A maker of pet accessories needs a toy that keeps an indoor cat busy while its owner works. It is a small two-wheeled toy car that drives itself about the room, curves, spins on the spot and shakes a soft lure behind it. It must get under low sofas. It runs on hard floors and short carpet, among loose hair, and is bumped, bitten and knocked off furniture.

The owner starts and stops it with one control on top. A passing paw should not stop it, and a cat standing on the control must not break it. The owner must be able to clear hair from the wheels and change the lure without tools. The lure must stay on when a cat tugs it. The car charges from a household USB Type-C cable (plug 8.3 x 2.4 mm).

The maker is a plastics toy moulder with hand assembly benches. Its tools may have slides but no lifters.

| Target | Value |
|---|---|
| Yearly volume | 100,000 |
| Factory cost | 5 US dollars at most |
| Width | 90 mm at most |
| Length with lure | 150 mm at most |
| Height with lure | 80 mm at most |
| Mass | 110 g at most |
| Top speed | 0.6 m/s at least |
| Running time per charge | 1 h |
| Charging time | 2.5 h at most |
| Soft lure | 70 mm long at least |
| Pull on the lure without release | 20 N |
| Pull to remove a wheel by hand | 25 to 45 N |
| Force to work the control | 2.5 to 4.5 N |
| Paw standing on the control | 20 N |
| Fall onto a hard floor | 0.5 m |

---

**What the floor and the cat ask for**

1. **Wheels of 50 mm.** They leave room under the 80 mm height limit for a lure that rises behind the body. 0.6 m/s then needs 0.6 / (π × 0.05) = 3.8 rev/s, or 229 rpm. I plan on a car of about 98 g, which weighs 0.96 N. If carpet drags with 0.3 of that weight, each wheel needs 0.96 × 0.3 / 2 × 25 mm = 3.6 mN m.

2. **One motor per wheel.** Spinning on the spot needs the wheels to turn opposite ways. One motor with a steering mechanism would need more pieces and still could not do it simply.

**Keeping a body upright on two wheels**

3. **The body hangs from the axle as a pendulum.** A castor would collect hair and drag in a spin. The price is that the motors' reaction turns the body, which also shakes the lure.

4. **Steel ballast, 21 g.** Three plates of 38 x 6.4 x 4 mm stand on edge in the belly, their middle about 11.8 mm under the axle with the body level. They give 21 × 11.8 = 248 g mm. Holding the 78 g body's centre of mass 3 mm under the axle takes 234 g mm, so the ballast alone provides it. Lowering the shell by 3 mm instead would halve the chin's 6 mm of floor clearance. Tungsten would be smaller, but the cost target rules it out.

5. **Two skids under the rear belly.** Gravity returns at most 78 g × 9.81 × 3 mm = 2.3 mN m, while both wheels at running torque react with 9 mN m. In a hard start, and steadily on the carpet of point 1 (2 × 3.6 = 7.2 mN m), the rear therefore drops until the skids touch, at about 15 degrees nose up. They then carry at most 14 / 26 mm = 0.54 N, when both tyres slip at 7 mN m.

6. **Soft stops.** The controller ramps a full-speed stop over 1.5 s and limits reversing to 0.25 m/s. The chin may still touch.

**Two drives inside a 50 mm body**

7. **Bare motors with our own gears.** Ready geared motors of this size are about 24 mm long. Two end to end take 48 mm, and the shell is 46.6 mm wide inside. Bare 15 mm cans lie back to back, 13 mm ahead of the axle.

8. **Three spur stages, module 0.4.** 9:27, 9:27 and 11:28 give 22.9:1. Two stages would need 4.8:1 each, so 43-tooth wheels of about 18 mm. The largest wheel here is 11.8 mm.

9. **Torque.** The motor runs at 0.27 mN m and stalls at 1.1. At 73 % efficiency the wheel gets 4.5 mN m running and 18 at stall. The tyre slips at about 0.48 N × 0.6 × 25 mm = 7 mN m, so there is no clutch. Stall torque gives 16 × 18 / (π × 2³) = 11 MPa in the 2 mm axle.

10. **Plain bearings moulded into case and lid.** The outer one carries 0.48 × 26 / 18 = 0.7 N of weight at 330 rpm. Ball bearings would cost money for nothing.

**Hair, claws and hands**

11. **The wheel snaps on.** A flat on the axle's tip carries torque, and three jaws with 0.3 mm barbs seat in a groove. A screw would need a tool, and a press fit could not be undone. I estimate 8 N on and 35 N off. The hub reaches 3.2 mm into a collar on the body, so no bare axle lies open to hair.

12. **The tyre is moulded onto the wheel.** A stretched-on ring could be clawed off.

13. **The lure's plug is a pinch latch.** Two square barbs hold behind the back wall. At 20 N they bear 20 / (2 × 0.7 × 3.2) = 4.5 MPa. A rounded snap would let go under a tug.

14. **The dome is the control, with a spring under it.** The switch clicks at 3.5 N, and a press counts only when held for 0.5 s. After 2 mm the dome's flange lands on two posts from the belly, so the switch never bears more than about 5.1 N. A rigid stem would put the full 20 N on it.

**Power**

15. **A 300 mAh lithium polymer cell with its own protection.** It lies low in the belly on a foam pad, behind a 1.3 mm rib meant to stop the ballast. The charger gives 0.2 A. The board reads each motor's current; ending a stall after 0.3 s is still to be programmed. An accelerometer reports bumps and tumbles.

16. **A second cut-off that needs no program.** It isn't in the model yet. If either motor takes more than 0.25 A for 1 s, a comparator is to latch the supply of both off. A slipping tyre asks for only about 0.20 A, and a full stall for 0.45 A. A motor stalled just under the limit heats with 0.25² × 8.2 Ω = 0.51 W. That is more than in running, when it draws 0.15 × 3.7 = 0.555 W, gives 0.27 mN m × 791 rad/s = 0.214 W to the gears and heats with the other 0.34 W. So this stall too is to be tested. Plugging in the charger is to reset the latch, with the motors off until the cable is out.

**How the pieces are made**

At 100,000 a year every plastic piece repays a mould.

- Shells: ABS, walls 1.5 mm, flanks leaning 2.5 degrees for release. A slide forms each half of the sunk nose. Coring the nose rim would take a lifter, so it stays solid, 4.1 to 4.3 mm thick.
- Gear case, lids, clamp and wheels: ABS. The case's two gear tubs open outward, and a slide forms the motor pocket.
- Gears: acetal, for low friction on steel pins; gates sit clear of the teeth.
- Dome: opal polycarbonate. Tyres: TPE. Lure plug: PA6, which stands repeated bending.
- Axles: headed from boron steel wire, with rolled groove and knurl, then hardened. Their steps suit heading.
- Ballast: stamped and zinc plated, with corners cut to follow the shell. Foam pad: die cut.
- Dome spring: coiled stainless wire. Board: two-layer FR4, parts on top.
- Bought: motors, cell, gear pins, screws, switch, connectors, USB socket and an 80 mm chenille sleeve.

**Order of assembly**

1. Glue ballast, pad and cell into the lower shell.
2. Press the pins into the gear case and pinions onto the motors. Drop the motors in and lay the clamp over them.
3. From each side add axle with output gear, second gear and first gear. Grease them and screw on the lid.
4. Lower the drive unit in, then screw down the board and plug in six leads: two per motor and two for the cell. The motor leads run over the case. None crosses a moving joint.
5. Place the dome with its spring, fit the upper shell, and drive four screws from below.
6. Snap on the wheels and latch in the lure.

For service the wheels and lure come off by hand; with the wheels off, four screws open the shell.

**Check against the brief**

- Yearly volume: met by moulded, headed and stamped pieces.
- Cost: not costed. Moulded bearings, steel ballast and bare motors serve it.
- Width: met, 80.8 mm.
- Length: met, about 131 mm as it hangs and 139 mm on its skids.
- Height: met as it hangs, about 69 mm at the lure. Missed for moments when the body tips onto its chin, which lifts the lure's tip past 100 mm; the lure is soft and bends under a sofa's edge. A lure low enough would drag on the floor when the skids touch, so I ask the buyer: may the soft tip pass 80 mm briefly? The plug is tooled only after the answer.
- Mass: met. The first estimate is 86 g; a sum by pieces gives about 98 g.
- Speed: met, 0.86 m/s at 330 rpm.
- Running time: not yet shown. Non-stop driving would give only 300 mAh / (2 × 0.15 + 0.03 A) = 55 min. The control program is therefore to rest the motors a fifth of the time: 0.8 × 0.3 + 0.03 = 0.27 A, or 1 W, and 300 / 270 = 1.1 h. Hard starts and an ageing cell can use up that margin; if a measured run falls short, it needs more rest or a larger cell.
- Charging: to be tested. 300 / 200 = 1.5 h, plus the final taper.
- USB Type-C plug: met, 8.3 x 2.4 mm enters a mouth of 8.34 x 2.56 mm, flush with the back.
- Bites: to be tested on dome, tyres and lure; any piece that comes off must be redesigned.
- Lure length: met, about 75 mm as fitted.
- Lure pull: the barbs' 4.5 MPa is far below the 40 MPa or so that ABS bears. The bending of the latch's arms and the back wall is still to be worked out; the glue on the rod is to be tested.
- Wheel removal: to be tested, 35 N estimated.
- Control force: met, 3.5 N.
- Paw on the control: to be tested. A post 27 mm tall buckles near π² × 2200 × 3.2 / (4 × 27²) = 24 N, so one alone has little to spare at 20 N. If they bow, they must be thicker.
- Fall: to be tested. Stopping in 1 mm means about 500 g, so each 4.7 g motor pushes on the clamp with 23 N, and the 21 g of ballast on the rib before the cell with 103 N. That rib's strength must be calculated before release, and the rib thickened if it is too weak.

Still open: reversing on a grippy floor can trip the car over its chin. It must then right itself by a kick of the motors, and that control program is still to be written and proved.

Weak spots I accept:

- Without encoders it may not run quite straight.
- The solid nose rim may show sink marks.

One I do not accept: a motor's fuse may not trip in a stall, and should the controller hang, the motor could overheat near the lithium cell. The second cut-off is meant for this. It must be added to the board before release, and is to be tested with the controller halted and a wheel held: at full power, and just under the limit until the motor gets no hotter.

The model still has the lure whose tip passes 80 mm when the body tips.

design.py (build123d, millimetres) builds the pieces and their assembly, and ends with product, the parts list, where each made piece names the folder of its shop programs. Its other words: bodies: what moves as one, the first standing still; joins: how the copies of a body hold; joints: a tree, each at 0 in the pose drawn; stops: copies that meet at the end of a range; couples: gears, screws, belts and cables; rolls: how it runs on the floor; springs: their two ends; cables: drawn only; order: each copy with the way it comes from, and how far; show: about six seconds of the product at work; along: threaded on before the wire is fixed; yearly: how many are made in a year; spec: the ratings, loads, sizes and flows of such a product; drives: what moves each axis. Part 1 of 2:

FILE: design.py
"""Two-wheeled cat teaser car: a moulded body that hangs between two driven wheels, with a chenille tail."""
import functools
import math
from bisect import bisect
from itertools import accumulate

from build123d import *


def tan(degrees):
    return math.tan(math.radians(degrees))


def polar(radius, angle, about=(0, 0)):
    return about[0] + radius * math.cos(math.radians(angle)), about[1] + radius * math.sin(math.radians(angle))


# The body's own frame: origin amid the axle, x along it, the nose toward -y, the seam at z = 0.
SIDES = (1, -1)  # left, right
PITCH = 8  # the body hangs nose down
DRAFT = 0.6  # ribs, bosses and bores
PLAY = 0.1

# Shells
WALL = 1.5
RIB = 0.9
NOSE_Y, BACK_Y = -23.5, 38.5
BODY_ROWS = [  # y, half width, top, belly
    (NOSE_Y, 24.0, 19.6, 15.7),
    (-15, 24.5, 19.8, 16.9),
    (-5, 24.8, 20.1, 17.4),
    (6, 24.7, 20.4, 17.5),
    (18, 23.9, 20.7, 17.5),
    (29, 22.8, 21.0, 17.3),
    (BACK_Y, 21.8, 21.2, 17.0),
]
SHOULDER_R = {1: 13.8, -1: 14.5}  # upper and lower shell
SHOULDER_FULLNESS = 2.45  # 2 would be a circle
BACK_R = 9.5
FLANK_LEAN, BACK_LEAN = 2.5, 1.5
RIM_W, RIM_OUTER_R, RIM_INNER_R, RIM_DRAFT = 4.1, 2.0, 1.5, 5
PANEL_Y, PANEL_R = -21, 0.9
SEAM_GAP, SEAM_DEPTH = 0.2, 0.7
LIP_INSET, LIP_W, LIP_H, LIP_START_Y, LIP_END_X = 1.1, 0.95, 1.2, -13, 14
COLLAR_D, COLLAR_X = 19, 31
COLLAR_BLOCKS = {1: (25.3, -3.8), -1: (24.2, -2.8)}  # the corner of each collar that takes its screw
SEAT_WALL_X, SEAT_WALL_T, HUB_ROOM_D = 26.8, 1.1, 5.7  # in each collar: the wall that clamps the bearing, and the hole round the hub
NOSE_LIP_W, NOSE_LIP_X = 0.7, 17  # keeps the two halves of the panel flush
SKID_AT, SKID_R = (8, 30.2, -12.3), 5.5  # two low domes that the back slides on
SHELL_SCREW, SHELL_SCREW_L, SHELL_GRIP = 2, 8, 3  # SHELL_GRIP: under the head
FRONT_SCREW, REAR_SCREW = (27.3, -5.8), (16, 29)
REAR_JOINT_Z = 7  # where the rear bosses meet
FRONT_PILOT_Z, REAR_PILOT_Z = 5.5, 15
SHELL_SCREWS = [((s * x, y), joint - SHELL_GRIP) for (x, y), joint in ((FRONT_SCREW, 0), (REAR_SCREW, REAR_JOINT_Z)) for s in SIDES]  # place, seat
SHELL_BOSS_D, SCREW_WELL_D, SCREW_TUBE_D = 4.6, 4.1, 6.1
DISH_Z, DISH_EDGE_R = 15.5, 2.5
DISH_ROWS = [  # height over the floor, width, length, corner radius
    (0, 24.5, 18.2, 8.6),
    (0.6, 27.5, 19.4, 9.0),
    (1.8, 30.4, 20.4, 9.4),
    (3.6, 33.0, 21.4, 9.8),
    (7.5, 37.0, 23.2, 10.5),
]

# Dome
DOME_Y, DOME_Z, DOME_D = 19.3, 17.5, 16.2
DOME_PLAY, DOME_WALL, DOME_FLANGE_D, DOME_FLANGE_H = 0.2, 1.2, 19, 1.2
STEM_D, STEM_BORE, STEM_Z, STEM_RIB = 6, 3.8, 3, 1.1
DOME_TRAVEL = 2  # the switch clicks at 1.4, and then the flange lands on two posts
POST_AT, POST_W, POST_T, POST_HOLE_D = (8.1, 20.2), 3.2, 1.1, 4.2  # they rise from the belly through the board
SPRING_D, SPRING_WIRE, SPRING_COILS, SPRING_L, SPRING_FREE = 3.2, 0.4, 4, 6.5, 6.8  # 2.55 N/mm: 0.8 N at rest, 5.1 N on the posts

# Wheels, from the middle of the tread
WHEEL_D, WHEEL_W, WHEEL_X = 50, 12.4, 34.2
TREAD_H = 5.5
TYRE_FACE_D, TYRE_LIP_D = 40.6, 39.6
RIM_D, RIM_BORE, RIM_FROM, RIM_TO = 44, 41.6, -4, 4.5
FIELD_Z, FLOOR_Z = 5.6, 4.4
RING_D, RING_W = 40, 1.1
TREAD_SEAM_W, TREAD_SEAM_H = 0.4, 0.1
BLADES, BLADE_D, BLADE_EDGE_R, DIMPLE_D = 5, 36, 0.45, 5.8
SLOT_W, SLOT_OFFSET, SLOT_START = 2.3, 6.4, 1.4
NOTCH_R, NOTCH_ANGLES = 15.3, (1, -6, -26)
SPOKES, SPOKE_Z, GUSSET_Z, GUSSET_R = 6, 2.2, 0, 11
BOSS_D, BOSS_Z = 11.5, -0.4
HUB_D, SOCKET_Z, SOCKET_FLOOR_Z, HUB_PLAY = 5.6, -0.2, 4.5, 0.08  # the socket that keys on the axle's tip
JAWS, JAW_D, JAW_Z, JAW_SLIT = 3, 4.7, -6.4, 1  # they snap into the axle's groove: on with 8 N, off with 35
BARB, BARB_Z, BARB_LAND, BARB_LEAD, BARB_HOLD = 0.3, -5.55, 0.25, 25, 60  # its height, inner edge, crest and two angles
WHEEL_TURN = {1: 50, -1: -20}

# Tail
TAIL_Y, TAIL_Z = 39.6, 8  # its root
TAIL_ROWS = [  # x, y, z, diameter of the pile
    (0, TAIL_Y, TAIL_Z, 7),
    (0.3, 44.3, 9, 12),
    (1.3, 48.5, 11.8, 15.5),
    (3, 52.6, 16.5, 15),
    (5, 57.5, 21.2, 14.8),
    (7.5, 64.5, 24.1, 14.5),
    (9.5, 72.5, 25.9, 11.6),
    (12, 79.6, 27.6, 9.8),
    (14.5, 88, 27.3, 6.8),
    (17.5, 96.7, 26.4, 5.6),
    (20.5, 103.5, 26.1, 5.8),
    (22.7, 109.3, 25.7, 6.2),
]
TAIL_RIDGES, TAIL_GROOVES = 30, [(0, 0.7), (0.55, 0.6), (0.8, 1), (1, 1.2)]  # share of the length, depth
TAIL_BARE, TAIL_TIP = 6, 4  # quarter ridges: the rod is bare between the latch's pads, and ends short of the tip
ROD_D, ROD_END_D, ROD_KNOB_D = 2, 1.3, 2.2  # the springy rod that holds the tail up
TAIL_WEB_Y, TAIL_WEB_W, TAIL_WEB_T = 32.1, 14, 1.2
PLUG_L, PLUG_H, PLUG_HALF, PLUG_ROOT, PLUG_LEAD, PLUG_SPINE_W = 10.4, 3.2, 4.2, 1.6, 0.8, 3.2
PLUG_KEY_W, PLUG_KEY_H, PLUG_FLANGE_H, PLUG_FLANGE_T = 1.8, 1, 6.4, 1.2
LATCH_T, LATCH_BARB, LATCH_RAMP, LATCH_PAD = 1.2, 0.8, 2, (5.4, 4.2)  # LATCH_PAD: the outer corner of a finger pad

# Gear train: three greased spur stages, 22.9 to 1. Places are (y, z); x runs out from the body's middle.
MODULE, PRESSURE_ANGLE, SHIFT, BACKLASH, CENTRE_PLAY = 0.4, 20, 0.3, 0.03, 0.05
PINION_TOOTH, WHEEL_TOOTH = (0.95, 1.4), (1.1, 1.2)  # tip and root, in modules: they stay in mesh with all play taken up
STAGES = ((9, 27), (9, 27), (11, 28))  # pinion and wheel, from the motor on
CENTRES = [MODULE * (a + b) / 2 + CENTRE_PLAY for a, b in STAGES]
STAGE_ANGLES = (220, 212, 100)  # from each wheel toward its pinion
AXLE_AT = (0, 0)
SECOND_AT = polar(CENTRES[2], STAGE_ANGLES[2])
FIRST_AT = polar(CENTRES[1], STAGE_ANGLES[1], SECOND_AT)
MOTOR_AT = polar(CENTRES[0], STAGE_ANGLES[0], FIRST_AT)
PINION_X, PINION_W, PINION_BORE = 18.6, 2.1, 0.95  # the shaft's knurl cuts into this bore
FIRST_X, FIRST_PINION_W, FIRST_WHEEL_W = 17.5, 1.8, 1.2
SECOND_X, SECOND_PINION_W, SECOND_WHEEL_W = 13.5, 4, 1.2
OUTPUT_X, OUTPUT_HUB_L, OUTPUT_W, OUTPUT_HUB_D = 10, 3.8, 2.5, 5.2
THRUST_D, LID_BOSS_D, END_PLAY = 2.8, 2.4, 0.15  # a compound gear's hub bears on a boss of the lid
WEB_D, WEB_DEPTH = 8, 0.35  # the recess in a gear's outer face, in which the gate's vestige lies
PIN_D, PIN_BORE, PIN_SEAT_D, PIN_LID_D, PIN_LEAD = 1, 1.08, 0.99, 1.08, 0.3  # ISO 2338, lightly pressed 3 deep into the case
PIN_L = {FIRST_AT: 8, SECOND_AT: 10}
PIN_END, PIN_CAP = {FIRST_AT: 22, SECOND_AT: 20.3}, 0.6  # the lid closes over their ends
AXLE_D, AXLE_L, AXLE_CHAMFER = 2, 32, 0.3  # AXLE_D: its inner end, in the gear
FLANGE_D, FLANGE_T = 4.6, 0.8  # the gear is pressed up to it, and it bears on the lid when a wheel is pulled
JOURNAL_D, LAND_X, TIP_D, TIP_FLAT, TIP_L = 3, 31.4, 2.3, 1.9, 6.4  # the tip is keyed before the jaws grip
GROOVE_D, GROOVE_X = JOURNAL_D - 2 * BARB, (27.8, 28.8)  # the wheel's barbs seat in it; GROOVE_X: the middles of its flanks
AXLE_BORE, JOURNAL_BORE = AXLE_D + 0.12, JOURNAL_D + 0.2
AXLE_X = WHEEL_X + SOCKET_FLOOR_Z - PLAY - AXLE_L
FLANGE_X = OUTPUT_X + OUTPUT_HUB_L + OUTPUT_W
KNURL = (4.2, 9.2)  # along the axle, under the gear only; its crests stand 0.04 proud and are not drawn
PRESS = 0.05  # on the diameter
BORE_LEAD = 0.15

# N20 motor
MOTOR_D, MOTOR_FLATS, MOTOR_L, MOTOR_X = 12, 10, 15, 17.4  # MOTOR_X: its front face
MOTOR_BUSH_D, MOTOR_BUSH_H, MOTOR_TAIL, MOTOR_SHAFT_D, MOTOR_SHAFT_L, MOTOR_TAGS = 4, 0.7, 1.1, 1, 3.3, 8
MOTOR_TURN = STAGE_ANGLES[0] - 180  # a flat faces the first gear, and the motor drops in square to their line of centres

# Gear case, motor clamp and the two lids
CASE_X, CASE_WEB, CASE_WALL, CASE_FRONT_Y, GEAR_ROOM = 19.2, 1.0, 0.9, -19.1, 0.3
POCKET_WALL, BUSH_PLAY, CAN_SEAT_X, CAN_STOP_W = 1, 0.04, (5, 6.2), 8  # a motor's seats: its front bush, and the back of its can
POCKET_LIP, POCKET_WEB = 2, 4.7  # how far its outer wall and middle web rise past the motor's axis
CLAMP_AT, CLAMP_HEEL = (2.9, 7.6), 5  # from the motor's axis: toward the first gear, and out of the pocket
CLAMP_SLOT, CLAMP_PILOT_L = 1.4, 4.6  # the slot that hollows it, and its screw holes
CASE_SCREWS = ((6.7, 4.6), polar(CLAMP_AT[1], MOTOR_TURN + 90, polar(CLAMP_AT[0], MOTOR_TURN, MOTOR_AT)))  # into the case, and into the clamp
CASE_PEGS = ((-6.3, -5.1), (-8.1, 11.8))
SCREW_LUG_D, PEG_LUG_D, PEG_D, PEG_L, PEG_PLAY = 3.9, 3.4, 1.5, 3, 0.12  # the pegs lead before the pins meet the lid
PIN_POST_D, AXLE_POST_D, BRACE_T = 3, 4.1, 1.1
LID_T, BLISTER_X, BLISTER_WALL = 1.1, 21, 1.1
BEARING_D, BEARING_SEAT_D, BEARING_L, BEARING_X = 5.8, 5.2, 3, 27.4
SMALL_SCREW, SMALL_SCREW_L, SMALL_PILOT, SMALL_CLEAR = 1.7, 5, 1.35, 1.9
CRADLE_X = {1: 15.9, -1: 19.75}  # the upper shell's cradles bear on the case, the lower shell's on its lids

# Cell, ballast and board
CELL_T, CELL_W, CELL_L, CELL_END = 6, 20, 31.5, 4.5  # size 602030
CELL_Y, PAD_Z = 6.5, -15.8
PAD_L, PAD_W, PAD_T, PAD_R = 20, 16, 1, 2
BALLASTS, BALLAST_L, BALLAST_H, BALLAST_T, BALLAST_R = 3, 38, 6.4, 4, 2  # plates that stand on edge across the belly
BALLAST_CORNER, BALLAST_CORNER_R = (5, 3.1), 13  # their lower corners follow the shell
BALLAST_Y, BALLAST_Z, BALLAST_TILT, BALLAST_PLAY = -13, -15, 4, 0.3  # the middle of their floor, which slopes with the belly
BALLAST_RIB = 1.3  # stops the ballast short of the cell in a crash
BOARD_T, BOARD_Z = 1, -3.3  # BOARD_Z: its top
BOARD_W, BOARD_NECK_W, BOARD_Y, BOARD_STEP_Y = 41, 24.6, (10, 37.2), 25.2
BOARD_SCREW, BOARD_BOSS_D = (15.3, 22), 3.8
USB_W, USB_H, USB_L, USB_Y = 8.94, 3.16, 6.8, 35  # USB Type-C receptacle
USB_LEGS = [(s * 4.32, y) for s in SIDES for y in (-3, 0.8)]
USB_OPENING_W = 9.4
SWITCH_W, SWITCH_BODY_H, SWITCH_H, SWITCH_BUTTON_D, SWITCH_TRAVEL = 6, 3.5, 9.5, 3.5, 0.3
MOTOR_SOCKET_AT, CELL_SOCKET_AT = (10.5, 13.3), (17.3, 14)
JST_SH = (4, 2.9, 4.25, 6.3, 1.0)  # width, depth, height, height with the plug, pitch
JST_GH = (5.75, 4.25, 4.05, 7.3, 1.25)
LEAD_D = 0.8  # 28 AWG


def between(rows, at):
    """The row at that value of the first column, on a smooth curve through the given rows."""
    k = min(max(bisect([r[0] for r in rows], at) - 1, 0), len(rows) - 2)
    before, a, b, after = rows[max(k - 1, 0)], rows[k], rows[k + 1], rows[min(k + 2, len(rows) - 1)]
    step = b[0] - a[0]
    t = (at - a[0]) / step
    return [(1 + 2 * t) * (1 - t) ** 2 * a[i] + t * t * (3 - 2 * t) * b[i]
            + step * t * (1 - t) * ((1 - t) * (b[i] - before[i]) / (b[0] - before[0]) - t * (after[i] - a[i]) / (after[0] - a[0]))
            for i in range(1, len(a))]


def resample(points, count):
    """Points at even steps along a polyline."""
    run = [0, *accumulate((b - a).length for a, b in zip(points, points[1:]))]
    spots = [(bisect(run, s := run[-1] * k / count) - 1, s) for k in range(1, count)]
    return [points[0], *(points[i] + (points[i + 1] - points[i]) * ((s - run[i]) / (run[i + 1] - run[i])) for i, s in spots), points[-1]]


# ---------------------------------------------------------------- the body's skin
def section(side, y, inset, lean=0.0, past=0.0):
    """Half of the body's outline at y, set in by inset: leaning flanks, full shoulders, a flat top. It starts past beyond the seam."""
    half, top, belly = between(BODY_ROWS, y)
    half, high, r = half - inset, (top if side > 0 else belly) - inset, max(SHOULDER_R[side] - 1.2 * inset, 1.5)
    turns = [k * math.pi / 120 for k in range(61)]
    right = [(half, -past), *((half - r + r * math.cos(t) ** (2 / SHOULDER_FULLNESS), high - r + r * math.sin(t) ** (2 / SHOULDER_FULLNESS)) for t in turns)]
    right = [(x - tan(FLANK_LEAN) * z, z) for x, z in right]
    points = resample([Vector(x, y + tan(lean) * z, side * z) for x, z in right + [(-x, z) for x, z in right[::-1]]], 30)
    ways = [points[1] - points[0], points[-1] - points[-2]]
    return Wire([Edge.make_spline(points, ways, parameters=list(range(len(points))), scale=False), Edge.make_line(points[-1], points[0])])


def stations(inset, front):
    """(y, inset) at even steps from the front, round the back's radius."""
    r = BACK_R - inset
    line = [Vector(front, inset), *(Vector(BACK_Y - BACK_R + r * math.sin(k * math.pi / 80), BACK_R - r * math.cos(k * math.pi / 80)) for k in range(39))]
    return [(p.X, p.Y) for p in resample(line, 32)]


@functools.cache
def skin(side, inset=0.0, past=0.0):
    """Half of the body as a solid; with an inset, the room inside it."""
    front, front_lean = (PANEL_Y + inset, 1) if inset else (NOSE_Y, 0)
    rows = stations(inset, front)
    return Solid.make_loft([section(side, y, i, front_lean - (front_lean + BACK_LEAN) * (y - front) / (rows[-1][0] - front), past) for y, i in rows])


def seam_outline(inset, front=None):
    """The body's plan at the seam, set in by inset."""
    right = [(between(BODY_ROWS, y)[0] - i, y) for y, i in stations(inset, front or PANEL_Y + inset)]
    left = [(-x, y) for x, y in right]
    with BuildSketch(mode=Mode.PRIVATE) as plan:
        with BuildLine():
            Spline(*right)
            Spline(*left)
            Line(right[0], left[0])
            Line(right[-1], left[-1])
        make_face()
    return plan.sketch


def dish(grow=0.0):
    """The oval hollow round the dome; grown, the bulge that it makes inside the shell."""
    wires = []
    for high, width, length, r in DISH_ROWS:
        out = grow * min(0.3 + high / 2.5, 1.05)
        w, h, c = width / 2 + 1.15 * out, length / 2 + out, r + out
        corner = [(w - c + c * math.cos(k * math.pi / 40), h - c + c * math.sin(k * math.pi / 40)) for k in range(21)]
        ring = [(0, -h), *((x, -y) for x, y in corner[::-1]), *corner, *((-x, y) for x, y in corner[::-1]), *((-x, -y) for x, y in corner), (0, -h)]
        z = DISH_Z + high - grow * max(1 - high / 6, 0)
        wires.append(Wire([Edge.make_spline(resample([Vector(x, DOME_Y + y, z) for x, y in ring], 32)[:-1], periodic=True, parameters=list(range(33)))]))
    return Solid.make_loft(wires)


def along_x(at, d, start, end, draft=0.0):
    """A round pin along x through (y, z): d across at its start, it narrows by the draft toward its end."""
    way = 1 if end > start else -1
    plane = Plane((start, *at), x_dir=(0, 1, 0), z_dir=(way, 0, 0))
    length = abs(end - start)
    return Solid.make_cone(d / 2, d / 2 - length * tan(draft), length, plane) if draft else Solid.make_cylinder(d / 2, length, plane)


def along_z(at, d, start, end, draft=0.0):
    """The same along z, through (x, y)."""
    plane = Plane((*at, start), x_dir=(1, 0, 0), z_dir=(0, 0, 1 if end > start else -1))
    length = abs(end - start)
    return Solid.make_cone(d / 2, d / 2 - length * tan(draft), length, plane) if draft else Solid.make_cylinder(d / 2, length, plane)


def collar(side, inset=0.0, past=0.0):
    """Half of the two collars, as one bar across the body."""
    r, x = COLLAR_D / 2 - inset, COLLAR_X - inset
    with BuildPart(mode=Mode.PRIVATE) as bar:
        with BuildSketch(Plane.YZ):
            with BuildLine():
                start, end = polar(r, 4), polar(r, 176)
                foot = start[0] + (start[1] + past) * tan(4)
                ThreePointArc((start[0], side * start[1]), (0, side * r), (end[0], side * end[1]))
                Polyline((end[0], side * end[1]), (-foot, -side * past), (foot, -side * past), (start[0], side * start[1]))
            make_face()
        extrude(amount=x + 1, both=True)
        with BuildSketch(Plane.XZ):
            Polygon(*((s * (x - z * tan(1)), side * z) for s, z in ((1, -3), (1, 12), (-1, 12), (-1, -3))[::side]), align=None)
        extrude(amount=COLLAR_D, both=True, mode=Mode.INTERSECT)
        if not inset:
            fillet([e for e in bar.edges() if abs(e.center().X) > x - 1 and abs(e.center().Z) > 0.1], 1)
    return bar.part


@functools.cache
def outside(side):
    """Half of the body with its rim, sunk panel, collars and dish."""
    with BuildPart(mode=Mode.PRIVATE) as half:
        add(skin(side))
        deep = PANEL_Y - NOSE_Y
        add(Solid.make_loft([Pos(0, y, 0) * section(side, NOSE_Y, RIM_W + y * tan(RIM_DRAFT), past=1) for y in (-1, deep)]), mode=Mode.SUBTRACT)
        crest = [e for e in half.edges() if abs(e.center().Y - NOSE_Y) < 0.01 and e.length > 20]
        fillet(max(crest, key=lambda e: e.length), RIM_OUTER_R)
        crest = [e for e in half.edges() if abs(e.center().Y - NOSE_Y) < 0.01 and e.length > 20]
        fillet(min(crest, key=lambda e: e.length), RIM_INNER_R)
        fillet([e for e in half.edges() if abs(e.center().Y - PANEL_Y) < 0.01 and abs(e.center().Z) > 5], PANEL_R)
        if side > 0:
            add(dish(), mode=Mode.SUBTRACT)
            fillet([e for e in half.edges() if e.bounding_box().min.Z > DISH_Z + 2 and e.bounding_box().size.X > 5], DISH_EDGE_R)
        add(collar(side))
    return half.part


def rib(start, end, z_tip, z_root, thick=RIB, draft=DRAFT):
    """A straight rib between two points (x, y), drafted from its tip to its root."""
    a, b = Vector(*start), Vector(*end)
    grow = 2 * abs(z_root - z_tip) * tan(draft)
    planes = [Plane((a + b) / 2 + Vector(0, 0, z), x_dir=b - a, z_dir=(0, 0, 1)) for z in (z_tip, z_root)]
    return Solid.make_loft([Wire.make_rect((b - a).length + g, thick + g, p) for p, g in zip(planes, (0, grow))], ruled=True)


def both_sides(at):
    return [(s * at[0], at[1]) for s in SIDES]


@functools.cache
def mid_wall(side):
    """The room inside the body and a little of its wall, where ribs and bosses end."""
    solid = skin(side, 0.8 * WALL, 12)
    return solid - dish(0.8 * WALL) if side > 0 else solid


def collar_room(side):
    """The hollow of the collars; each has a wall that clamps the axle's bearing, and a corner for its screw."""
    with BuildPart(mode=Mode.PRIVATE) as room:
        add(collar(side, WALL, 2))
        x, y = COLLAR_BLOCKS[side][0] + 5, COLLAR_BLOCKS[side][1] - 5
        for s in SIDES:
            add(rib((s * x - 5, y), (s * x + 5, y), -3 * side, 10 * side, 10), mode=Mode.SUBTRACT)
            add(rib((s * SEAT_WALL_X, -COLLAR_D / 2), (s * SEAT_WALL_X, COLLAR_D / 2), -3 * side, 10 * side, SEAT_WALL_T - 0.1), mode=Mode.SUBTRACT)
    return room.part


def axle_room(grow=0.0):
    """Through both collars: the seats of the bearings, and the holes in which the wheels' hubs turn."""
    with BuildPart(mode=Mode.PRIVATE) as room:
        add(along_x(AXLE_AT, BEARING_SEAT_D + PLAY + grow, -COLLAR_X, COLLAR_X))
        add(along_x(AXLE_AT, BEARING_D + 0.4 + grow, 0.65 * SEAT_WALL_T - SEAT_WALL_X, SEAT_WALL_X - 0.65 * SEAT_WALL_T))
        add([along_x(AXLE_AT, HUB_ROOM_D + grow, s * (BEARING_X + PLAY), s * (COLLAR_X + 2)) for s in SIDES])
    return room.part


def drive_seat(side):
    """The room that the drive unit takes in a shell's two cradles."""
    left = case_outside(CRADLE_X[side] - 2, CRADLE_X[side] + 2, PLAY / 2)
    return [left, mirror(left, Plane.YZ, mode=Mode.PRIVATE)]


def flanks(grow=0.0):
    """Where the lip runs: along both sides and round the back's corners."""
    with BuildPart(mode=Mode.PRIVATE) as zone:
        for s in SIDES:
            x = s * (LIP_END_X + 10)
            add(rib((x, LIP_START_Y - grow), (x, BACK_Y + 5), 2 * LIP_H, -12, 20 + 2 * grow, 1))
    return zone.part


def board_ledge(grow=0.0):
    """The recess in the back wall, on whose floor the board's edge lies."""
    x, y = BOARD_NECK_W / 2 + 2 * PLAY + grow, BOARD_Y[1] + 1.5 * PLAY - 1
    return rib((-x, y), (x, y), BOARD_Z - BOARD_T - grow, 1, 2 + 2 * grow)


def nose_lip(grow=0.0):
    """The tongue along the panel's seam; it is the inner half of the wall."""
    y = PANEL_Y + WALL - NOSE_LIP_W + 1
    return rib((-NOSE_LIP_X - 2 * grow, y), (NOSE_LIP_X + 2 * grow, y), LIP_H + 2 * grow, 0, 2 + 2 * grow)


BALLAST_PLACE = Location((0, BALLAST_Y, BALLAST_Z), (-BALLAST_TILT, 0, 0))
DOME_FOOT = DISH_Z - WALL - DOME_FLANGE_H - DOME_Z


def make_lower_shell():
    with BuildPart() as shell:
        add(outside(-1))
        with Locations(*((s * SKID_AT[0], *SKID_AT[1:]) for s in SIDES)):
            Sphere(SKID_R, rotation=(0, 90, 0))
        extrude(seam_outline(SEAM_DEPTH), amount=SEAM_GAP, dir=(0, 0, 1))  # the upper shell stands on this step
        add(extrude(seam_outline(LIP_INSET), amount=LIP_H, dir=(0, 0, 1), mode=Mode.PRIVATE) & flanks())
        add(nose_lip())
        within_lip = Solid.make_loft([Pos(0, 0, z) * seam_outline(LIP_INSET + LIP_W + (LIP_H - z) * tan(1), PANEL_Y).wire() for z in (3, -13)], ruled=True)
        add(skin(-1, WALL, 2) - (flanks() - within_lip), mode=Mode.SUBTRACT)
        add(collar_room(-1), mode=Mode.SUBTRACT)
        floor, under_board, pocket_top = -20, BOARD_Z - BOARD_T, PAD_Z + PAD_T + CELL_T
        behind_ballast = BALLAST_Y + BALLASTS * BALLAST_T / 2 + BALLAST_H * tan(BALLAST_TILT) + BALLAST_PLAY + BALLAST_RIB / 2
        behind_cell = CELL_Y + CELL_W / 2 + 1
        with BuildPart(mode=Mode.PRIVATE) as fittings:
            for s in SIDES:  # cradles under the motors, which also end the ballast's pocket
                add(rib((s * CRADLE_X[-1], NOSE_Y), (s * CRADLE_X[-1], behind_ballast), MOTOR_AT[1] - 5, floor))
            add(drive_seat(-1), mode=Mode.SUBTRACT)
            for s in SIDES:  # the ballast lies on these, and its glue between them
                add(BALLAST_PLACE * rib((s * 9, NOSE_Y - BALLAST_Y), (s * 9, behind_ballast - BALLAST_Y), 0, -3))
            for x, y, thick in ((CRADLE_X[-1], behind_ballast, BALLAST_RIB), (BOARD_SCREW[0], behind_cell, RIB)):  # the cell's pocket
                add(rib((-x, y), (x, y), pocket_top - 0.5, floor, thick))
            for at in both_sides(POST_AT):  # the dome's stops
                for angle in (0, 90):
                    add(rib(polar(-POST_W / 2, angle, at), polar(POST_W / 2, angle, at), DOME_Z + DOME_FOOT - DOME_TRAVEL, floor, POST_T, 0.5))
            for x, y in both_sides(BOARD_SCREW):
                add(along_z((x, y), BOARD_BOSS_D, under_board, floor, -DRAFT))
                add(rib((x, behind_cell), (x, REAR_SCREW[1]), pocket_top - 1, floor))
            add(rib((-PAD_L / 2, CELL_Y), (PAD_L / 2, CELL_Y), PAD_Z, floor, PAD_W + 1))  # flat for the pad
            for x, y in both_sides(REAR_SCREW):
                add(along_z((x, y), SCREW_TUBE_D, REAR_JOINT_Z, floor, -DRAFT))
                add(rib((x * 1.15, y), (x * 1.5, y), -1, floor))
            add(mid_wall(-1), mode=Mode.INTERSECT)
        add(fittings.part)
        for at, seat in SHELL_SCREWS:
            add(along_z(at, SCREW_WELL_D, seat, floor, -DRAFT), mode=Mode.SUBTRACT)
            add(along_z(at, SHELL_SCREW + 0.3, seat - 1, seat + SHELL_GRIP + 1), mode=Mode.SUBTRACT)
        for at in both_sides(BOARD_SCREW):
            add(along_z(at, SMALL_PILOT, under_board, under_board - 6, DRAFT), mode=Mode.SUBTRACT)
        add(axle_room(), mode=Mode.SUBTRACT)
        add(board_ledge(), mode=Mode.SUBTRACT)
        with BuildSketch(Plane.XZ.offset(-BACK_Y - 1)) as notch:  # for the USB Type-C plug
            low = BOARD_Z - 2 * PLAY
            Polygon((-USB_OPENING_W / 2, low), (USB_OPENING_W / 2, low), (USB_OPENING_W / 2 + 0.15, 3), (-USB_OPENING_W / 2 - 0.15, 3), align=None)
            fillet(notch.vertices().group_by(Axis.Y)[0], 1.2)
        extrude(amount=4, mode=Mode.SUBTRACT)
    return shell.part


TAIL_SEAT_Y = TAIL_Y - PLUG_FLANGE_T


def tail_socket(end):
    """A slot through the back and the web behind it, with a keyway on top and a flared mouth."""
    def outline(y, grow):
        x, z, key, top = PLUG_HALF + grow, PLUG_H / 2 + grow, PLUG_KEY_W / 2 + grow, PLUG_H / 2 + PLUG_KEY_H + grow
        right = [(x, -z), (x, z), (key, z), (key, top)]
        return Wire.make_polygon([(u, y, TAIL_Z + v) for u, v in right + [(-u, v) for u, v in right[::-1]]])
    rows = ((TAIL_WEB_Y - 1, PLAY), (TAIL_SEAT_Y - 0.6, PLAY), (TAIL_SEAT_Y, PLAY + 0.4), (end, PLAY + 0.4))
    return Solid.make_loft([outline(*row) for row in rows], ruled=True)


def make_upper_shell():
    with BuildPart() as shell:
        add(outside(1))
        with Locations((0, 0, SEAM_GAP)):
            Box(100, 100, 2, align=(Align.CENTER, Align.CENTER, Align.MAX), mode=Mode.SUBTRACT)
        add(skin(1, WALL, 2) - dish(WALL), mode=Mode.SUBTRACT)
        add(collar_room(1), mode=Mode.SUBTRACT)
        add(extrude(seam_outline(LIP_INSET - PLAY), amount=LIP_H + 2 * PLAY, dir=(0, 0, 1), mode=Mode.PRIVATE) & flanks(2 * PLAY), mode=Mode.SUBTRACT)
        add(nose_lip(PLAY), mode=Mode.SUBTRACT)
        roof = 22
        with BuildPart(mode=Mode.PRIVATE) as fittings:
            for s in SIDES:  # these hold the gear case down
                add(rib((s * CRADLE_X[1], NOSE_Y), (s * CRADLE_X[1], FIRST_AT[0] - 2.8), CASE_SCREWS[1][1] + 1.4, roof))
            add(drive_seat(1), mode=Mode.SUBTRACT)
            for x, y in both_sides(REAR_SCREW):
                add(along_z((x, y), SHELL_BOSS_D, REAR_JOINT_Z, roof, -DRAFT))
                add(rib((x * 1.1, y), (x * 1.5, y), REAR_JOINT_Z + 0.5, roof))
            tip = TAIL_Z - PLUG_H / 2 - 2
            add(rib((-TAIL_WEB_W / 2, TAIL_WEB_Y), (TAIL_WEB_W / 2, TAIL_WEB_Y), tip, roof, TAIL_WEB_T))  # inner wall of the tail's socket
            for x, y in both_sides((TAIL_WEB_W / 2 - RIB, TAIL_WEB_Y)):  # cheeks that tie it to the back
                add(rib((x, y), (x, BACK_Y), tip + 0.5, roof))
            add(mid_wall(1), mode=Mode.INTERSECT)
        add(fittings.part)
        for at in both_sides(FRONT_SCREW):
            add(along_z(at, SHELL_BOSS_D - 1, 0, 1))
            add(along_z(at, 0.8 * SHELL_SCREW, 0, FRONT_PILOT_Z, DRAFT), mode=Mode.SUBTRACT)
        for at in both_sides(REAR_SCREW):
            add(along_z(at, 0.8 * SHELL_SCREW, REAR_JOINT_Z, REAR_PILOT_Z, DRAFT), mode=Mode.SUBTRACT)
        add(axle_room(), mode=Mode.SUBTRACT)
        add(along_z((0, DOME_Y), DOME_D + 2 * DOME_PLAY + 0.15, DISH_Z - WALL - 1, DISH_Z + 1), mode=Mode.SUBTRACT)
        add(tail_socket(BACK_Y + 1), mode=Mode.SUBTRACT)
    return shell.part


SPRING_Z = BOARD_Z + SWITCH_H


def make_dome():
    """A hollow cap of opal plastic, which the lamps light. Its stem slips over the switch's button; three ribs in it seat the spring and grip its end coil."""
    r, foot, seat = DOME_D / 2, DOME_FOOT, SPRING_Z + SPRING_L - DOME_Z
    top, inner, end = foot + DOME_FLANGE_H, r - DOME_WALL, STEM_Z - DOME_Z
    with BuildPart() as dome:
        with BuildSketch(Plane.XZ):
            with BuildLine():
                RadiusArc((0, r), (r, 0), r)
                Polyline((r, 0), (r - top * tan(1), top), (DOME_FLANGE_D / 2, top), (DOME_FLANGE_D / 2, foot), (inner - foot * tan(1), foot), (inner, 0))
                RadiusArc((inner, 0), (0, inner), -inner)
                Line((0, inner), (0, r))
            make_face()
        revolve(axis=Axis.Z)
        with BuildPart(mode=Mode.PRIVATE) as stem:
            add(along_z((0, 0), STEM_D, end, r, -DRAFT))
            add(along_z((0, 0), STEM_BORE, end, r, DRAFT), mode=Mode.SUBTRACT)
            add(along_z((0, 0), STEM_BORE + 0.6, end, end + 0.6, 30), mode=Mode.SUBTRACT)
            for angle in (90, 210, 330):
                add(rib(polar(1, angle), polar(STEM_BORE / 2 + 0.3, angle), seat - 1, r, STEM_RIB))
            add(along_z((0, 0), SPRING_D - PRESS, seat, seat - 0.5), mode=Mode.SUBTRACT)
            add(along_z((0, 0), SPRING_D - PRESS, seat - 0.5, seat - 1, -20), mode=Mode.SUBTRACT)
            add(Solid.make_sphere(inner + 0.5, angle1=-90, angle2=90) + along_z((0, 0), 2 * inner, 0, end - 1), mode=Mode.INTERSECT)
        add(stem.part)
    return dome.part


def make_dome_spring():
    """It lies between dome and switch, and limits what a blow on the dome can pass on."""
    with BuildPart() as spring:
        with BuildSketch():
            Circle(SPRING_D / 2)
            Circle(SPRING_D / 2 - SPRING_WIRE, mode=Mode.SUBTRACT)
        extrude(amount=SPRING_L)
    return spring.part


# ---------------------------------------------------------------- wheels
def pinwheel():
    """The raised pattern on the wheel's face: five notched blades round a dimple."""
    r = BLADE_D / 2
    with BuildSketch(mode=Mode.PRIVATE) as pattern:
        with BuildLine():
            for k in range(BLADES):
                turn = -360 / BLADES * k
                place = lambda u, v: polar(u, turn, polar(v, turn + 90))
                left, right = SLOT_OFFSET + SLOT_W / 2, SLOT_OFFSET - SLOT_W / 2
                mouth = [math.degrees(math.asin(v / r)) for v in (left, right)]
                steep, bottom, ramp = (turn + a for a in NOTCH_ANGLES)
                Line(polar(r, turn + mouth[0]), place(SLOT_START, left))
                ThreePointArc(place(SLOT_START, left), place(SLOT_START - SLOT_W / 2, SLOT_OFFSET), place(SLOT_START, right))
                Line(place(SLOT_START, right), polar(r, turn + mouth[1]))
                RadiusArc(polar(r, turn + mouth[1]), polar(r, steep), r)
                Polyline(polar(r, steep), polar(NOTCH_R, bottom), polar(r, ramp))
                RadiusArc(polar(r, ramp), polar(r, turn - 360 / BLADES + mouth[0]), r)
        make_face()
        phase = lambda v: (math.degrees(math.atan2(v.Y, v.X)) - mouth[0] + 1) % (360 / BLADES)
        corners = [v for v in pattern.vertices() if math.hypot(v.X, v.Y) > NOTCH_R - 0.1]
        for corner in corners:
            fillet(pattern.vertices().sort_by_distance(corner)[0], 2.6 if phase(corner) < 2 else 1.2)
        Circle(DIMPLE_D / 2, mode=Mode.SUBTRACT)
    return pattern.sketch


def rim_profile():
    """The seat of the tyre, as (radius, z) from the face round to the open side."""
    r = RIM_D / 2
    return [(TYRE_FACE_D / 2, RIM_TO), (r - 0.9, RIM_TO), (r - 0.1, RIM_TO - 0.8), (r, 0), (r - 0.1, RIM_FROM + 0.4), (r - 0.5, RIM_FROM)]


def tip_section(play=0.0):
    """The axle's tip, with its flat toward +x."""
    with BuildSketch(mode=Mode.PRIVATE) as end:
        Circle((TIP_D + play) / 2)
        with Locations((TIP_FLAT + (play - TIP_D) / 2, 0)):
            Rectangle(TIP_D, TIP_D, align=(Align.MIN, Align.CENTER), mode=Mode.SUBTRACT)
    return end.sketch


def jaw_profile():
    """As (radius, z): a sleeve round the axle's land, with a barb inside its mouth."""
    bore, crest, outer = (JOURNAL_D + HUB_PLAY) / 2, JOURNAL_D / 2 - BARB, JAW_D / 2
    mouth = crest + (BARB_Z - BARB_LAND - JAW_Z) * tan(BARB_LEAD)
    return [(mouth, JAW_Z), (outer - 0.2, JAW_Z), (outer, JAW_Z + 0.3), (outer + 2 * PLAY, SOCKET_Z - 0.4), (HUB_D / 2, SOCKET_Z), (bore, SOCKET_Z),
            (bore, BARB_Z + (bore - crest) / tan(BARB_HOLD)), (crest, BARB_Z), (crest, BARB_Z - BARB_LAND)]


def make_wheel():
    with BuildPart() as wheel:
        with BuildSketch(Plane.XZ):
            bore = RIM_BORE / 2
            Polygon((0, FLOOR_Z), (bore - 1.5, FLOOR_Z), (bore - 0.1, FLOOR_Z - 1.4), (bore, RIM_FROM), *rim_profile()[::-1], (TYRE_FACE_D / 2, FIELD_Z), (0, FIELD_Z), align=None)
        revolve(axis=Axis.Z)
        with BuildSketch(Plane.XY.offset(FIELD_Z)):
            Circle(RING_D / 2)
            Circle(RING_D / 2 - RING_W, mode=Mode.SUBTRACT)
            add(pinwheel())
        extrude(amount=WHEEL_W / 2 - FIELD_Z, dir=(0, 0, 1))
        fillet(wheel.edges().group_by(Axis.Z)[-1], BLADE_EDGE_R)
        add(along_z((0, 0), BOSS_D, BOSS_Z, FLOOR_Z + 0.2, -DRAFT))
        add(along_z((0, 0), BOSS_D - 2 * RIB, BOSS_Z, FLOOR_Z, DRAFT), mode=Mode.SUBTRACT)
        add(along_z((0, 0), HUB_D, SOCKET_Z, FLOOR_Z + 0.2, -1))
        with BuildPart(mode=Mode.PRIVATE) as spokes:  # they rise toward the hub
            with BuildSketch(Plane.XZ):
                Polygon((0, GUSSET_Z), (BOSS_D / 2 + 0.3, GUSSET_Z), (GUSSET_R, SPOKE_Z), (bore + 1, SPOKE_Z), (bore + 1, FIELD_Z), (0, FIELD_Z), align=None)
            revolve(axis=Axis.Z)
            blades = [rib(polar(HUB_D / 2 - 0.5, 360 / SPOKES * k), polar(bore + 0.1, 360 / SPOKES * k), GUSSET_Z - 0.1, FLOOR_Z + 0.05) for k in range(SPOKES)]
            add(Compound(blades), mode=Mode.INTERSECT)
        add(spokes.part)
        with BuildPart(mode=Mode.PRIVATE) as jaws:
            with BuildSketch(Plane.XZ):
                Polygon(*jaw_profile(), align=None)
            revolve(axis=Axis.Z)
            for k in range(JAWS):
                add(rib((0, 0), polar(HUB_D, 360 / JAWS * k), SOCKET_Z, JAW_Z - 1, JAW_SLIT), mode=Mode.SUBTRACT)
        add(jaws.part)
        extrude(tip_section(HUB_PLAY).moved(Pos(0, 0, SOCKET_Z)), amount=SOCKET_FLOOR_Z - SOCKET_Z, dir=(0, 0, 1), mode=Mode.SUBTRACT)
        add(along_z((0, 0), JOURNAL_D - PLAY, SOCKET_Z, SOCKET_Z + 0.7, 45), mode=Mode.SUBTRACT)
    return wheel.part


def make_tyre():
    """A C-section that is moulded over the wheel's rim; the mould's seam runs round its tread."""
    with BuildPart() as tyre:
        with BuildSketch(Plane.XZ):
            with Locations((WHEEL_D / 2 - TREAD_H, 0)):
                Ellipse(TREAD_H - TREAD_SEAM_H, WHEEL_W / 2)
            with Locations((WHEEL_D / 2 - TREAD_SEAM_W / 2, 0)):
                Circle(TREAD_SEAM_W / 2)
            Polygon((0, WHEEL_W), (0, -WHEEL_W), (TYRE_LIP_D / 2, -WHEEL_W), (TYRE_LIP_D / 2, RIM_FROM), *rim_profile()[::-1], (TYRE_FACE_D / 2, WHEEL_W), align=None, mode=Mode.SUBTRACT)
        revolve(axis=Axis.Z)
        fillet([e for e in tyre.edges().filter_by(GeomType.CIRCLE) if abs(e.arc_center.Z) > FIELD_Z], 0.5)
    return tyre.part


def axle_profile(grooved=True):
    """As (radius, z) from the inner end: journal and gear seat, flange, outer journal, groove, land and tip."""
    r, big, tip, c = AXLE_D / 2, JOURNAL_D / 2, TIP_D / 2, AXLE_CHAMFER
    (start, stop), flank = GROOVE_X, BARB / tan(BARB_HOLD) / 2
    groove = [(big, start - flank), (GROOVE_D / 2, start + flank), (GROOVE_D / 2, stop - flank), (big, stop + flank)] if grooved else []
    end = AXLE_X + AXLE_L
    points = [(0, AXLE_X), (r - c, AXLE_X), (r, AXLE_X + c), (r, FLANGE_X), (FLANGE_D / 2, FLANGE_X), (FLANGE_D / 2, FLANGE_X + FLANGE_T), (big, FLANGE_X + FLANGE_T),
              *groove, (big, LAND_X), (tip, end - TIP_L), (tip, end - c), (tip - c, end), (0, end)]
    return [(radius, x - AXLE_X) for radius, x in points]


def make_axle():
    with BuildPart() as axle:
        with BuildSketch(Plane.XZ):
            Polygon(*axle_profile(), align=None)
        revolve(axis=Axis.Z)
        with Locations((TIP_FLAT - TIP_D / 2, 0, AXLE_L - TIP_L)):
            Box(TIP_D, TIP_D, TIP_L, align=(Align.MIN, Align.CENTER, Align.MIN), mode=Mode.SUBTRACT)
    return axle.part


# ---------------------------------------------------------------- gears
def tip_radius(teeth):
    return MODULE * (teeth / 2 + (PINION_TOOTH[0] + SHIFT if teeth < 17 else WHEEL_TOOTH[0] - SHIFT))


def gear_outline(teeth):
    """The first tooth lies on +x. Pinions are shifted out and wheels in."""
    shift, depth = (SHIFT, PINION_TOOTH[1]) if teeth < 17 else (-SHIFT, WHEEL_TOOTH[1])
    pitch_r, angle = MODULE * teeth / 2, math.radians(PRESSURE_ANGLE)
    base, root, tip = pitch_r * math.cos(angle), pitch_r - MODULE * (depth - shift), tip_radius(teeth)
    thick = MODULE * (math.pi / 2 + 2 * shift * math.tan(angle)) - BACKLASH
    involute = lambda a: math.tan(a) - a
    half = lambda r: math.degrees(thick / (2 * pitch_r) + involute(angle) - involute(math.acos(min(base / r, 1))))
    flank = (base, base + 0.4 * (tip - base), tip)
    with BuildLine(mode=Mode.PRIVATE) as tooth:
        for s in SIDES:
            Line(polar(root, s * half(base)), polar(base, s * half(base)))
            ThreePointArc(*(polar(r, s * half(r)) for r in flank))  # an arc through three points of the involute
        Line(polar(tip, -half(tip)), polar(tip, half(tip)))
        Line(polar(root, half(base)), polar(root, 360 / teeth - half(base)))
    return Face(Wire([edge.rotate(Axis.Z, 360 / teeth * k) for k in range(teeth) for edge in tooth.edges()]))


def bore(d, start, end, lead=BORE_LEAD):
    """A hole along z with a lead-in at both mouths."""
    with BuildPart(mode=Mode.PRIVATE) as hole:
        with BuildSketch(Plane.XZ):
            Polygon((0, start), (d / 2 + lead, start), (d / 2, start + 2 * lead), (d / 2, end - 2 * lead), (d / 2 + lead, end), (0, end), align=None)
        revolve(axis=Axis.Z)
    return hole.part


def make_pinion():
    with BuildPart() as pinion:
        extrude(gear_outline(STAGES[0][0]), amount=PINION_W, dir=(0, 0, 1))
        add(bore(PINION_BORE, 0, PINION_W), mode=Mode.SUBTRACT)
    return pinion.part


def compound_gear(pinion_teeth, pinion_w, wheel_teeth, wheel_w):
    with BuildPart() as gear:
        extrude(gear_outline(pinion_teeth), amount=pinion_w, dir=(0, 0, 1))
        extrude(gear_outline(wheel_teeth).moved(Pos(0, 0, pinion_w)), amount=wheel_w, dir=(0, 0, 1))
        add(along_z((0, 0), WEB_D, pinion_w + wheel_w, pinion_w + wheel_w - WEB_DEPTH, 10), mode=Mode.SUBTRACT)
        add(along_z((0, 0), THRUST_D, pinion_w + wheel_w - WEB_DEPTH, pinion_w + wheel_w))
        add(bore(PIN_BORE, 0, pinion_w + wheel_w), mode=Mode.SUBTRACT)
    return gear.part


def make_first_gear():
    return compound_gear(STAGES[1][0], FIRST_PINION_W, STAGES[0][1], FIRST_WHEEL_W)


def make_second_gear():
    return compound_gear(STAGES[2][0], SECOND_PINION_W, STAGES[1][1], SECOND_WHEEL_W)


def make_output_gear():
    face = OUTPUT_HUB_L + OUTPUT_W
    with BuildPart() as gear:
        add(along_z((0, 0), OUTPUT_HUB_D, 0, OUTPUT_HUB_L, -1))
        extrude(gear_outline(STAGES[2][1]).moved(Pos(0, 0, OUTPUT_HUB_L)), amount=OUTPUT_W, dir=(0, 0, 1))
        add(along_z((0, 0), WEB_D, face, face - WEB_DEPTH, 10), mode=Mode.SUBTRACT)
        add(along_z((0, 0), FLANGE_D, face - WEB_DEPTH, face))
        add(bore(AXLE_D - PRESS, 0, face), mode=Mode.SUBTRACT)
    return gear.part


def gear_pin(at):
    with BuildPart() as pin:
        add(along_z((0, 0), PIN_D, 0, PIN_L[at]))
        chamfer(pin.edges().filter_by(GeomType.CIRCLE), 0.1)
    return pin.part


def make_first_pin():
    return gear_pin(FIRST_AT)


def make_second_pin():
    return gear_pin(SECOND_AT)


# ---------------------------------------------------------------- motor
def can_outline(grow=0.0):
    """The section of the can; its flats face +x and -x."""
    with BuildSketch(mode=Mode.PRIVATE) as outline:
        Circle(MOTOR_D / 2 + grow)
        Rectangle(MOTOR_FLATS + 2 * grow, 2 * MOTOR_D, mode=Mode.INTERSECT)
    return outline.sketch


def make_motor():
    with BuildPart() as motor:
        extrude(can_outline(), amount=MOTOR_L - 2, dir=(0, 0, -1))
        fillet(motor.faces().sort_by(Axis.Z)[-1].edges(), 0.5)
        extrude(can_outline(-0.15).moved(Pos(0, 0, 2 - MOTOR_L)), amount=2, dir=(0, 0, -1))  # brush cap
        add(along_z((0, 0), MOTOR_BUSH_D, 0, MOTOR_BUSH_H))
        add(along_z((0, 0), MOTOR_BUSH_D, -MOTOR_L, -MOTOR_L - MOTOR_TAIL))
        with Locations(*((0, s * MOTOR_TAGS / 2, -MOTOR_L) for s in SIDES)):
            Box(1.4, 0.3, MOTOR_TAIL - 0.2, align=(Align.CENTER, Align.CENTER, Align.MAX))  # solder tags
        add(along_z((0, 0), MOTOR_SHAFT_D + 0.04, MOTOR_BUSH_H, -MOTOR_L), mode=Mode.SUBTRACT)
    return motor.part


def make_motor_shaft():
    with BuildPart() as shaft:
        add(along_z((0, 0), MOTOR_SHAFT_D, PLAY - MOTOR_L, MOTOR_SHAFT_L))  # knurled under the pinion, but drawn plain
        chamfer(shaft.edges().sort_by(Axis.Z)[-1], 0.1)
    return shaft.part


# ---------------------------------------------------------------- gear case
CASE_TAPER = CASE_X * tan(DRAFT)

GEAR_WELLS = [(at, 2 * (tip_radius(wheel) + GEAR_ROOM)) for at, (_, wheel) in zip((FIRST_AT, SECOND_AT, AXLE_AT), STAGES)]  # at the mouth
PINION_ROOM = 2 * (tip_radius(STAGES[0][0]) + GEAR_ROOM)
BLISTERS = (GEAR_WELLS[0], (MOTOR_AT, PINION_ROOM + 2 * GEAR_ROOM))
BULKHEAD_X = MOTOR_X + PLAY
POCKET_WAY = (0, *polar(1, MOTOR_TURN + 90))
POCKET = Plane((0, *MOTOR_AT), x_dir=(1, 0, 0), z_dir=POCKET_WAY)  # x along the motors, y toward the first gears, z out of the pocket


def can_along_x(grow, start, end):
    """The can's section, grown, where the motor lies; it narrows by the draft from start to end."""
    across = Plane((start, *MOTOR_AT), x_dir=(0, *polar(1, MOTOR_TURN)), z_dir=(1, 0, 0))
    flats = across * rib((0, -MOTOR_D), (0, MOTOR_D), end - start, 0, MOTOR_FLATS + 2 * (grow - (end - start) * tan(DRAFT)))
    return along_x(MOTOR_AT, MOTOR_D + 2 * grow, start, end, DRAFT) & flats


def case_outside(start, end, play=0.0, screws=CASE_SCREWS):
    """The case's outline from start to end: a lobe round each wheel and the motor, and a lug in each corner between them."""
    rounds = [(at, d + 2 * CASE_WALL) for at, d in GEAR_WELLS] + [(at, SCREW_LUG_D) for at in screws] + [(at, PEG_LUG_D) for at in CASE_PEGS]
    rounds.append((polar(PEG_LUG_D / 2, 90, CASE_PEGS[0]), PEG_LUG_D))  # fills the corner over the lower lug
    with BuildPart(mode=Mode.PRIVATE) as lobes:
        add(can_along_x(PLAY + POCKET_WALL + play + (CASE_X - start) * tan(DRAFT), start, end))
        with Locations((0, CASE_FRONT_Y - play, 0)):
            Box(100, 5, 20, align=(Align.CENTER, Align.MAX, Align.CENTER), mode=Mode.SUBTRACT)
        add([along_x(at, d + 2 * (play + (CASE_X - start) * tan(DRAFT)), start, end, DRAFT) for at, d in rounds])
    return lobes.part


def cradle(width, d, start, end, top, draft=DRAFT, about=(0, 0)):
    """A slot from start to end along the motors, open the way that they drop in; its floor is a round of d."""
    with BuildPart(mode=Mode.PRIVATE) as slot:
        add(along_x((0, 0), d, start - 1, end + 1))
        with Locations(((start + end) / 2, 0, 0)):
            Box(end - start + 2, 2 * d, top, align=(Align.CENTER, Align.CENTER, Align.MIN))
        sizes = [(z, 2 * z * tan(draft)) for z in (-d, top)]
        add(Solid.make_loft([Wire.make_rect(end - start + g, width + g, Plane(((start + end) / 2, 0, z))) for z, g in sizes], ruled=True), mode=Mode.INTERSECT)
    return POCKET * Pos(0, *about) * slot.part


def motor_pocket(top=12):
    """For the left motor: room for its leads, can and pinion, seats for its can and its front bush, and one for the clamp."""
    wide, round_d, back = MOTOR_FLATS + 2 * PLAY, MOTOR_D + 2 * PLAY, MOTOR_X - MOTOR_L - PLAY
    with BuildPart(mode=Mode.PRIVATE) as pocket:
        add(cradle(CAN_STOP_W, round_d - 1, CASE_WEB / 2, back + 1, top))
        add(cradle(wide, round_d, back, CAN_SEAT_X[0], top))
        add(cradle(MOTOR_FLATS + BUSH_PLAY, MOTOR_D + BUSH_PLAY, CAN_SEAT_X[0] - 1, CAN_SEAT_X[1] + 1, top, 0))
        add(cradle(wide, round_d, CAN_SEAT_X[1], BULKHEAD_X, top))
        add(cradle(MOTOR_BUSH_D + BUSH_PLAY, MOTOR_BUSH_D + BUSH_PLAY, MOTOR_X - 1, CASE_X, top, 0))
        add(cradle(PINION_ROOM, PINION_ROOM, BULKHEAD_X + MOTOR_BUSH_H, CASE_X + 1, top, 0))
        add(cradle(SCREW_LUG_D + PLAY, SCREW_LUG_D + PLAY, MOTOR_X - 1, CASE_X + 1, top, 0, CLAMP_AT))
        add(POCKET * rib((-1, 0), (back + 1, 0), POCKET_WEB, top, wide + 2 * POCKET_WEB * tan(DRAFT)))
        add(POCKET * rib((-1, -wide / 2), (BULKHEAD_X, -wide / 2), POCKET_LIP, top, 6))
        add(POCKET * rib((-1, -wide / 2), (CASE_X + 1, -wide / 2), POCKET_WEB, top, 7))
        add(POCKET * rib((BULKHEAD_X + POCKET_WALL, CLAMP_AT[0]), (CASE_X + 1, CLAMP_AT[0]), 0, top, SCREW_LUG_D + 2 * CASE_WALL, 0))
    return pocket.part


def make_gear_case():
    """Two tubs back to back with the inner bearings of the trains; in front of them an open pocket, into which both motors drop with their leads."""
    web, floor = CASE_WEB / 2, BULKHEAD_X + POCKET_WALL
    with BuildPart() as case:
        add(case_outside(0, CASE_X, screws=CASE_SCREWS[:1]))
        with BuildPart(mode=Mode.PRIVATE) as room:
            add([along_x(at, d, CASE_X, web, DRAFT) for at, d in GEAR_WELLS[:2]])
            wall = Plane((floor, *MOTOR_AT), x_dir=(0, *polar(1, MOTOR_TURN)), z_dir=(1, 0, 0))  # between motor and gears
            add(wall * rib((0, -MOTOR_D), (0, MOTOR_D), 0, -floor, MOTOR_FLATS + 2 * (PLAY + POCKET_WALL)), mode=Mode.SUBTRACT)
            add(along_x(*GEAR_WELLS[2], CASE_X, web, DRAFT))
            for at, d, x in ((FIRST_AT, PIN_POST_D, FIRST_X), (SECOND_AT, PIN_POST_D, SECOND_X), (AXLE_AT, AXLE_POST_D, OUTPUT_X)):
                add(along_x(at, d, x - END_PLAY, 0, -DRAFT), mode=Mode.SUBTRACT)
            add(along_x(FIRST_AT, PINION_ROOM, FIRST_X - END_PLAY, CASE_X))
            for angle in (0, 270):  # webs that brace the axle's bearing
                add(Plane.YZ * rib(polar(AXLE_BORE / 2, angle), polar(GEAR_WELLS[2][1] / 2 + 0.2, angle), OUTPUT_X - 1, 0, BRACE_T), mode=Mode.SUBTRACT)
        add(room.part, mode=Mode.SUBTRACT)
        add(motor_pocket(), mode=Mode.SUBTRACT)
        for (at, end), x in zip(PIN_END.items(), (FIRST_X, SECOND_X)):
            add(along_x(at, PIN_SEAT_D, end - PIN_L[at], x), mode=Mode.SUBTRACT)
            add(along_x(at, PIN_SEAT_D + 2 * PIN_LEAD, x - END_PLAY, x - END_PLAY - 2 * PIN_LEAD, 30), mode=Mode.SUBTRACT)
        add(along_x(AXLE_AT, AXLE_BORE + PLAY / 2, OUTPUT_X, AXLE_X - 0.4, DRAFT), mode=Mode.SUBTRACT)
        add(along_x(AXLE_AT, AXLE_BORE + 0.4, OUTPUT_X - END_PLAY, OUTPUT_X - END_PLAY - 0.5, 30), mode=Mode.SUBTRACT)
        add(along_x(AXLE_AT, AXLE_BORE - 2 * PLAY, AXLE_X, web, DRAFT), mode=Mode.SUBTRACT)
        add(along_x(CASE_SCREWS[0], SMALL_PILOT, CASE_X, CASE_X - 12, DRAFT), mode=Mode.SUBTRACT)
        for at in CASE_PEGS:
            add(along_x(at, PEG_D + PEG_PLAY, CASE_X, CASE_X - 3 * PEG_L, DRAFT), mode=Mode.SUBTRACT)
        mirror(about=Plane.YZ)
    return case.part


def make_motor_clamp():
    """A bar whose heel lies on both cans and keeps them in their seats; the lids' front screws go into its ends."""
    at, (across, high), end, slot = CASE_SCREWS[1], CLAMP_AT, BULKHEAD_X - 2 * PLAY, CASE_X - CLAMP_PILOT_L - LID_T
    with BuildPart() as clamp:
        add(along_x(at, SCREW_LUG_D, -CASE_X, CASE_X))
        add(POCKET * rib((-end, across), (end, across), CLAMP_HEEL, high, SCREW_LUG_D - 0.4))
        add(along_x(MOTOR_AT, MOTOR_D, -CASE_X, CASE_X), mode=Mode.SUBTRACT)
        add(POCKET * rib((-slot, across), (slot, across), high - CLAMP_SLOT / 2, high + SCREW_LUG_D, CLAMP_SLOT), mode=Mode.SUBTRACT)
        for s in SIDES:
            add(along_x(at, SMALL_PILOT, s * CASE_X, s * (CASE_X - CLAMP_PILOT_L), DRAFT), mode=Mode.SUBTRACT)
            add(along_x(at, SMALL_PILOT + 0.5, s * CASE_X, s * (CASE_X - 0.5), 30), mode=Mode.SUBTRACT)
    return clamp.part
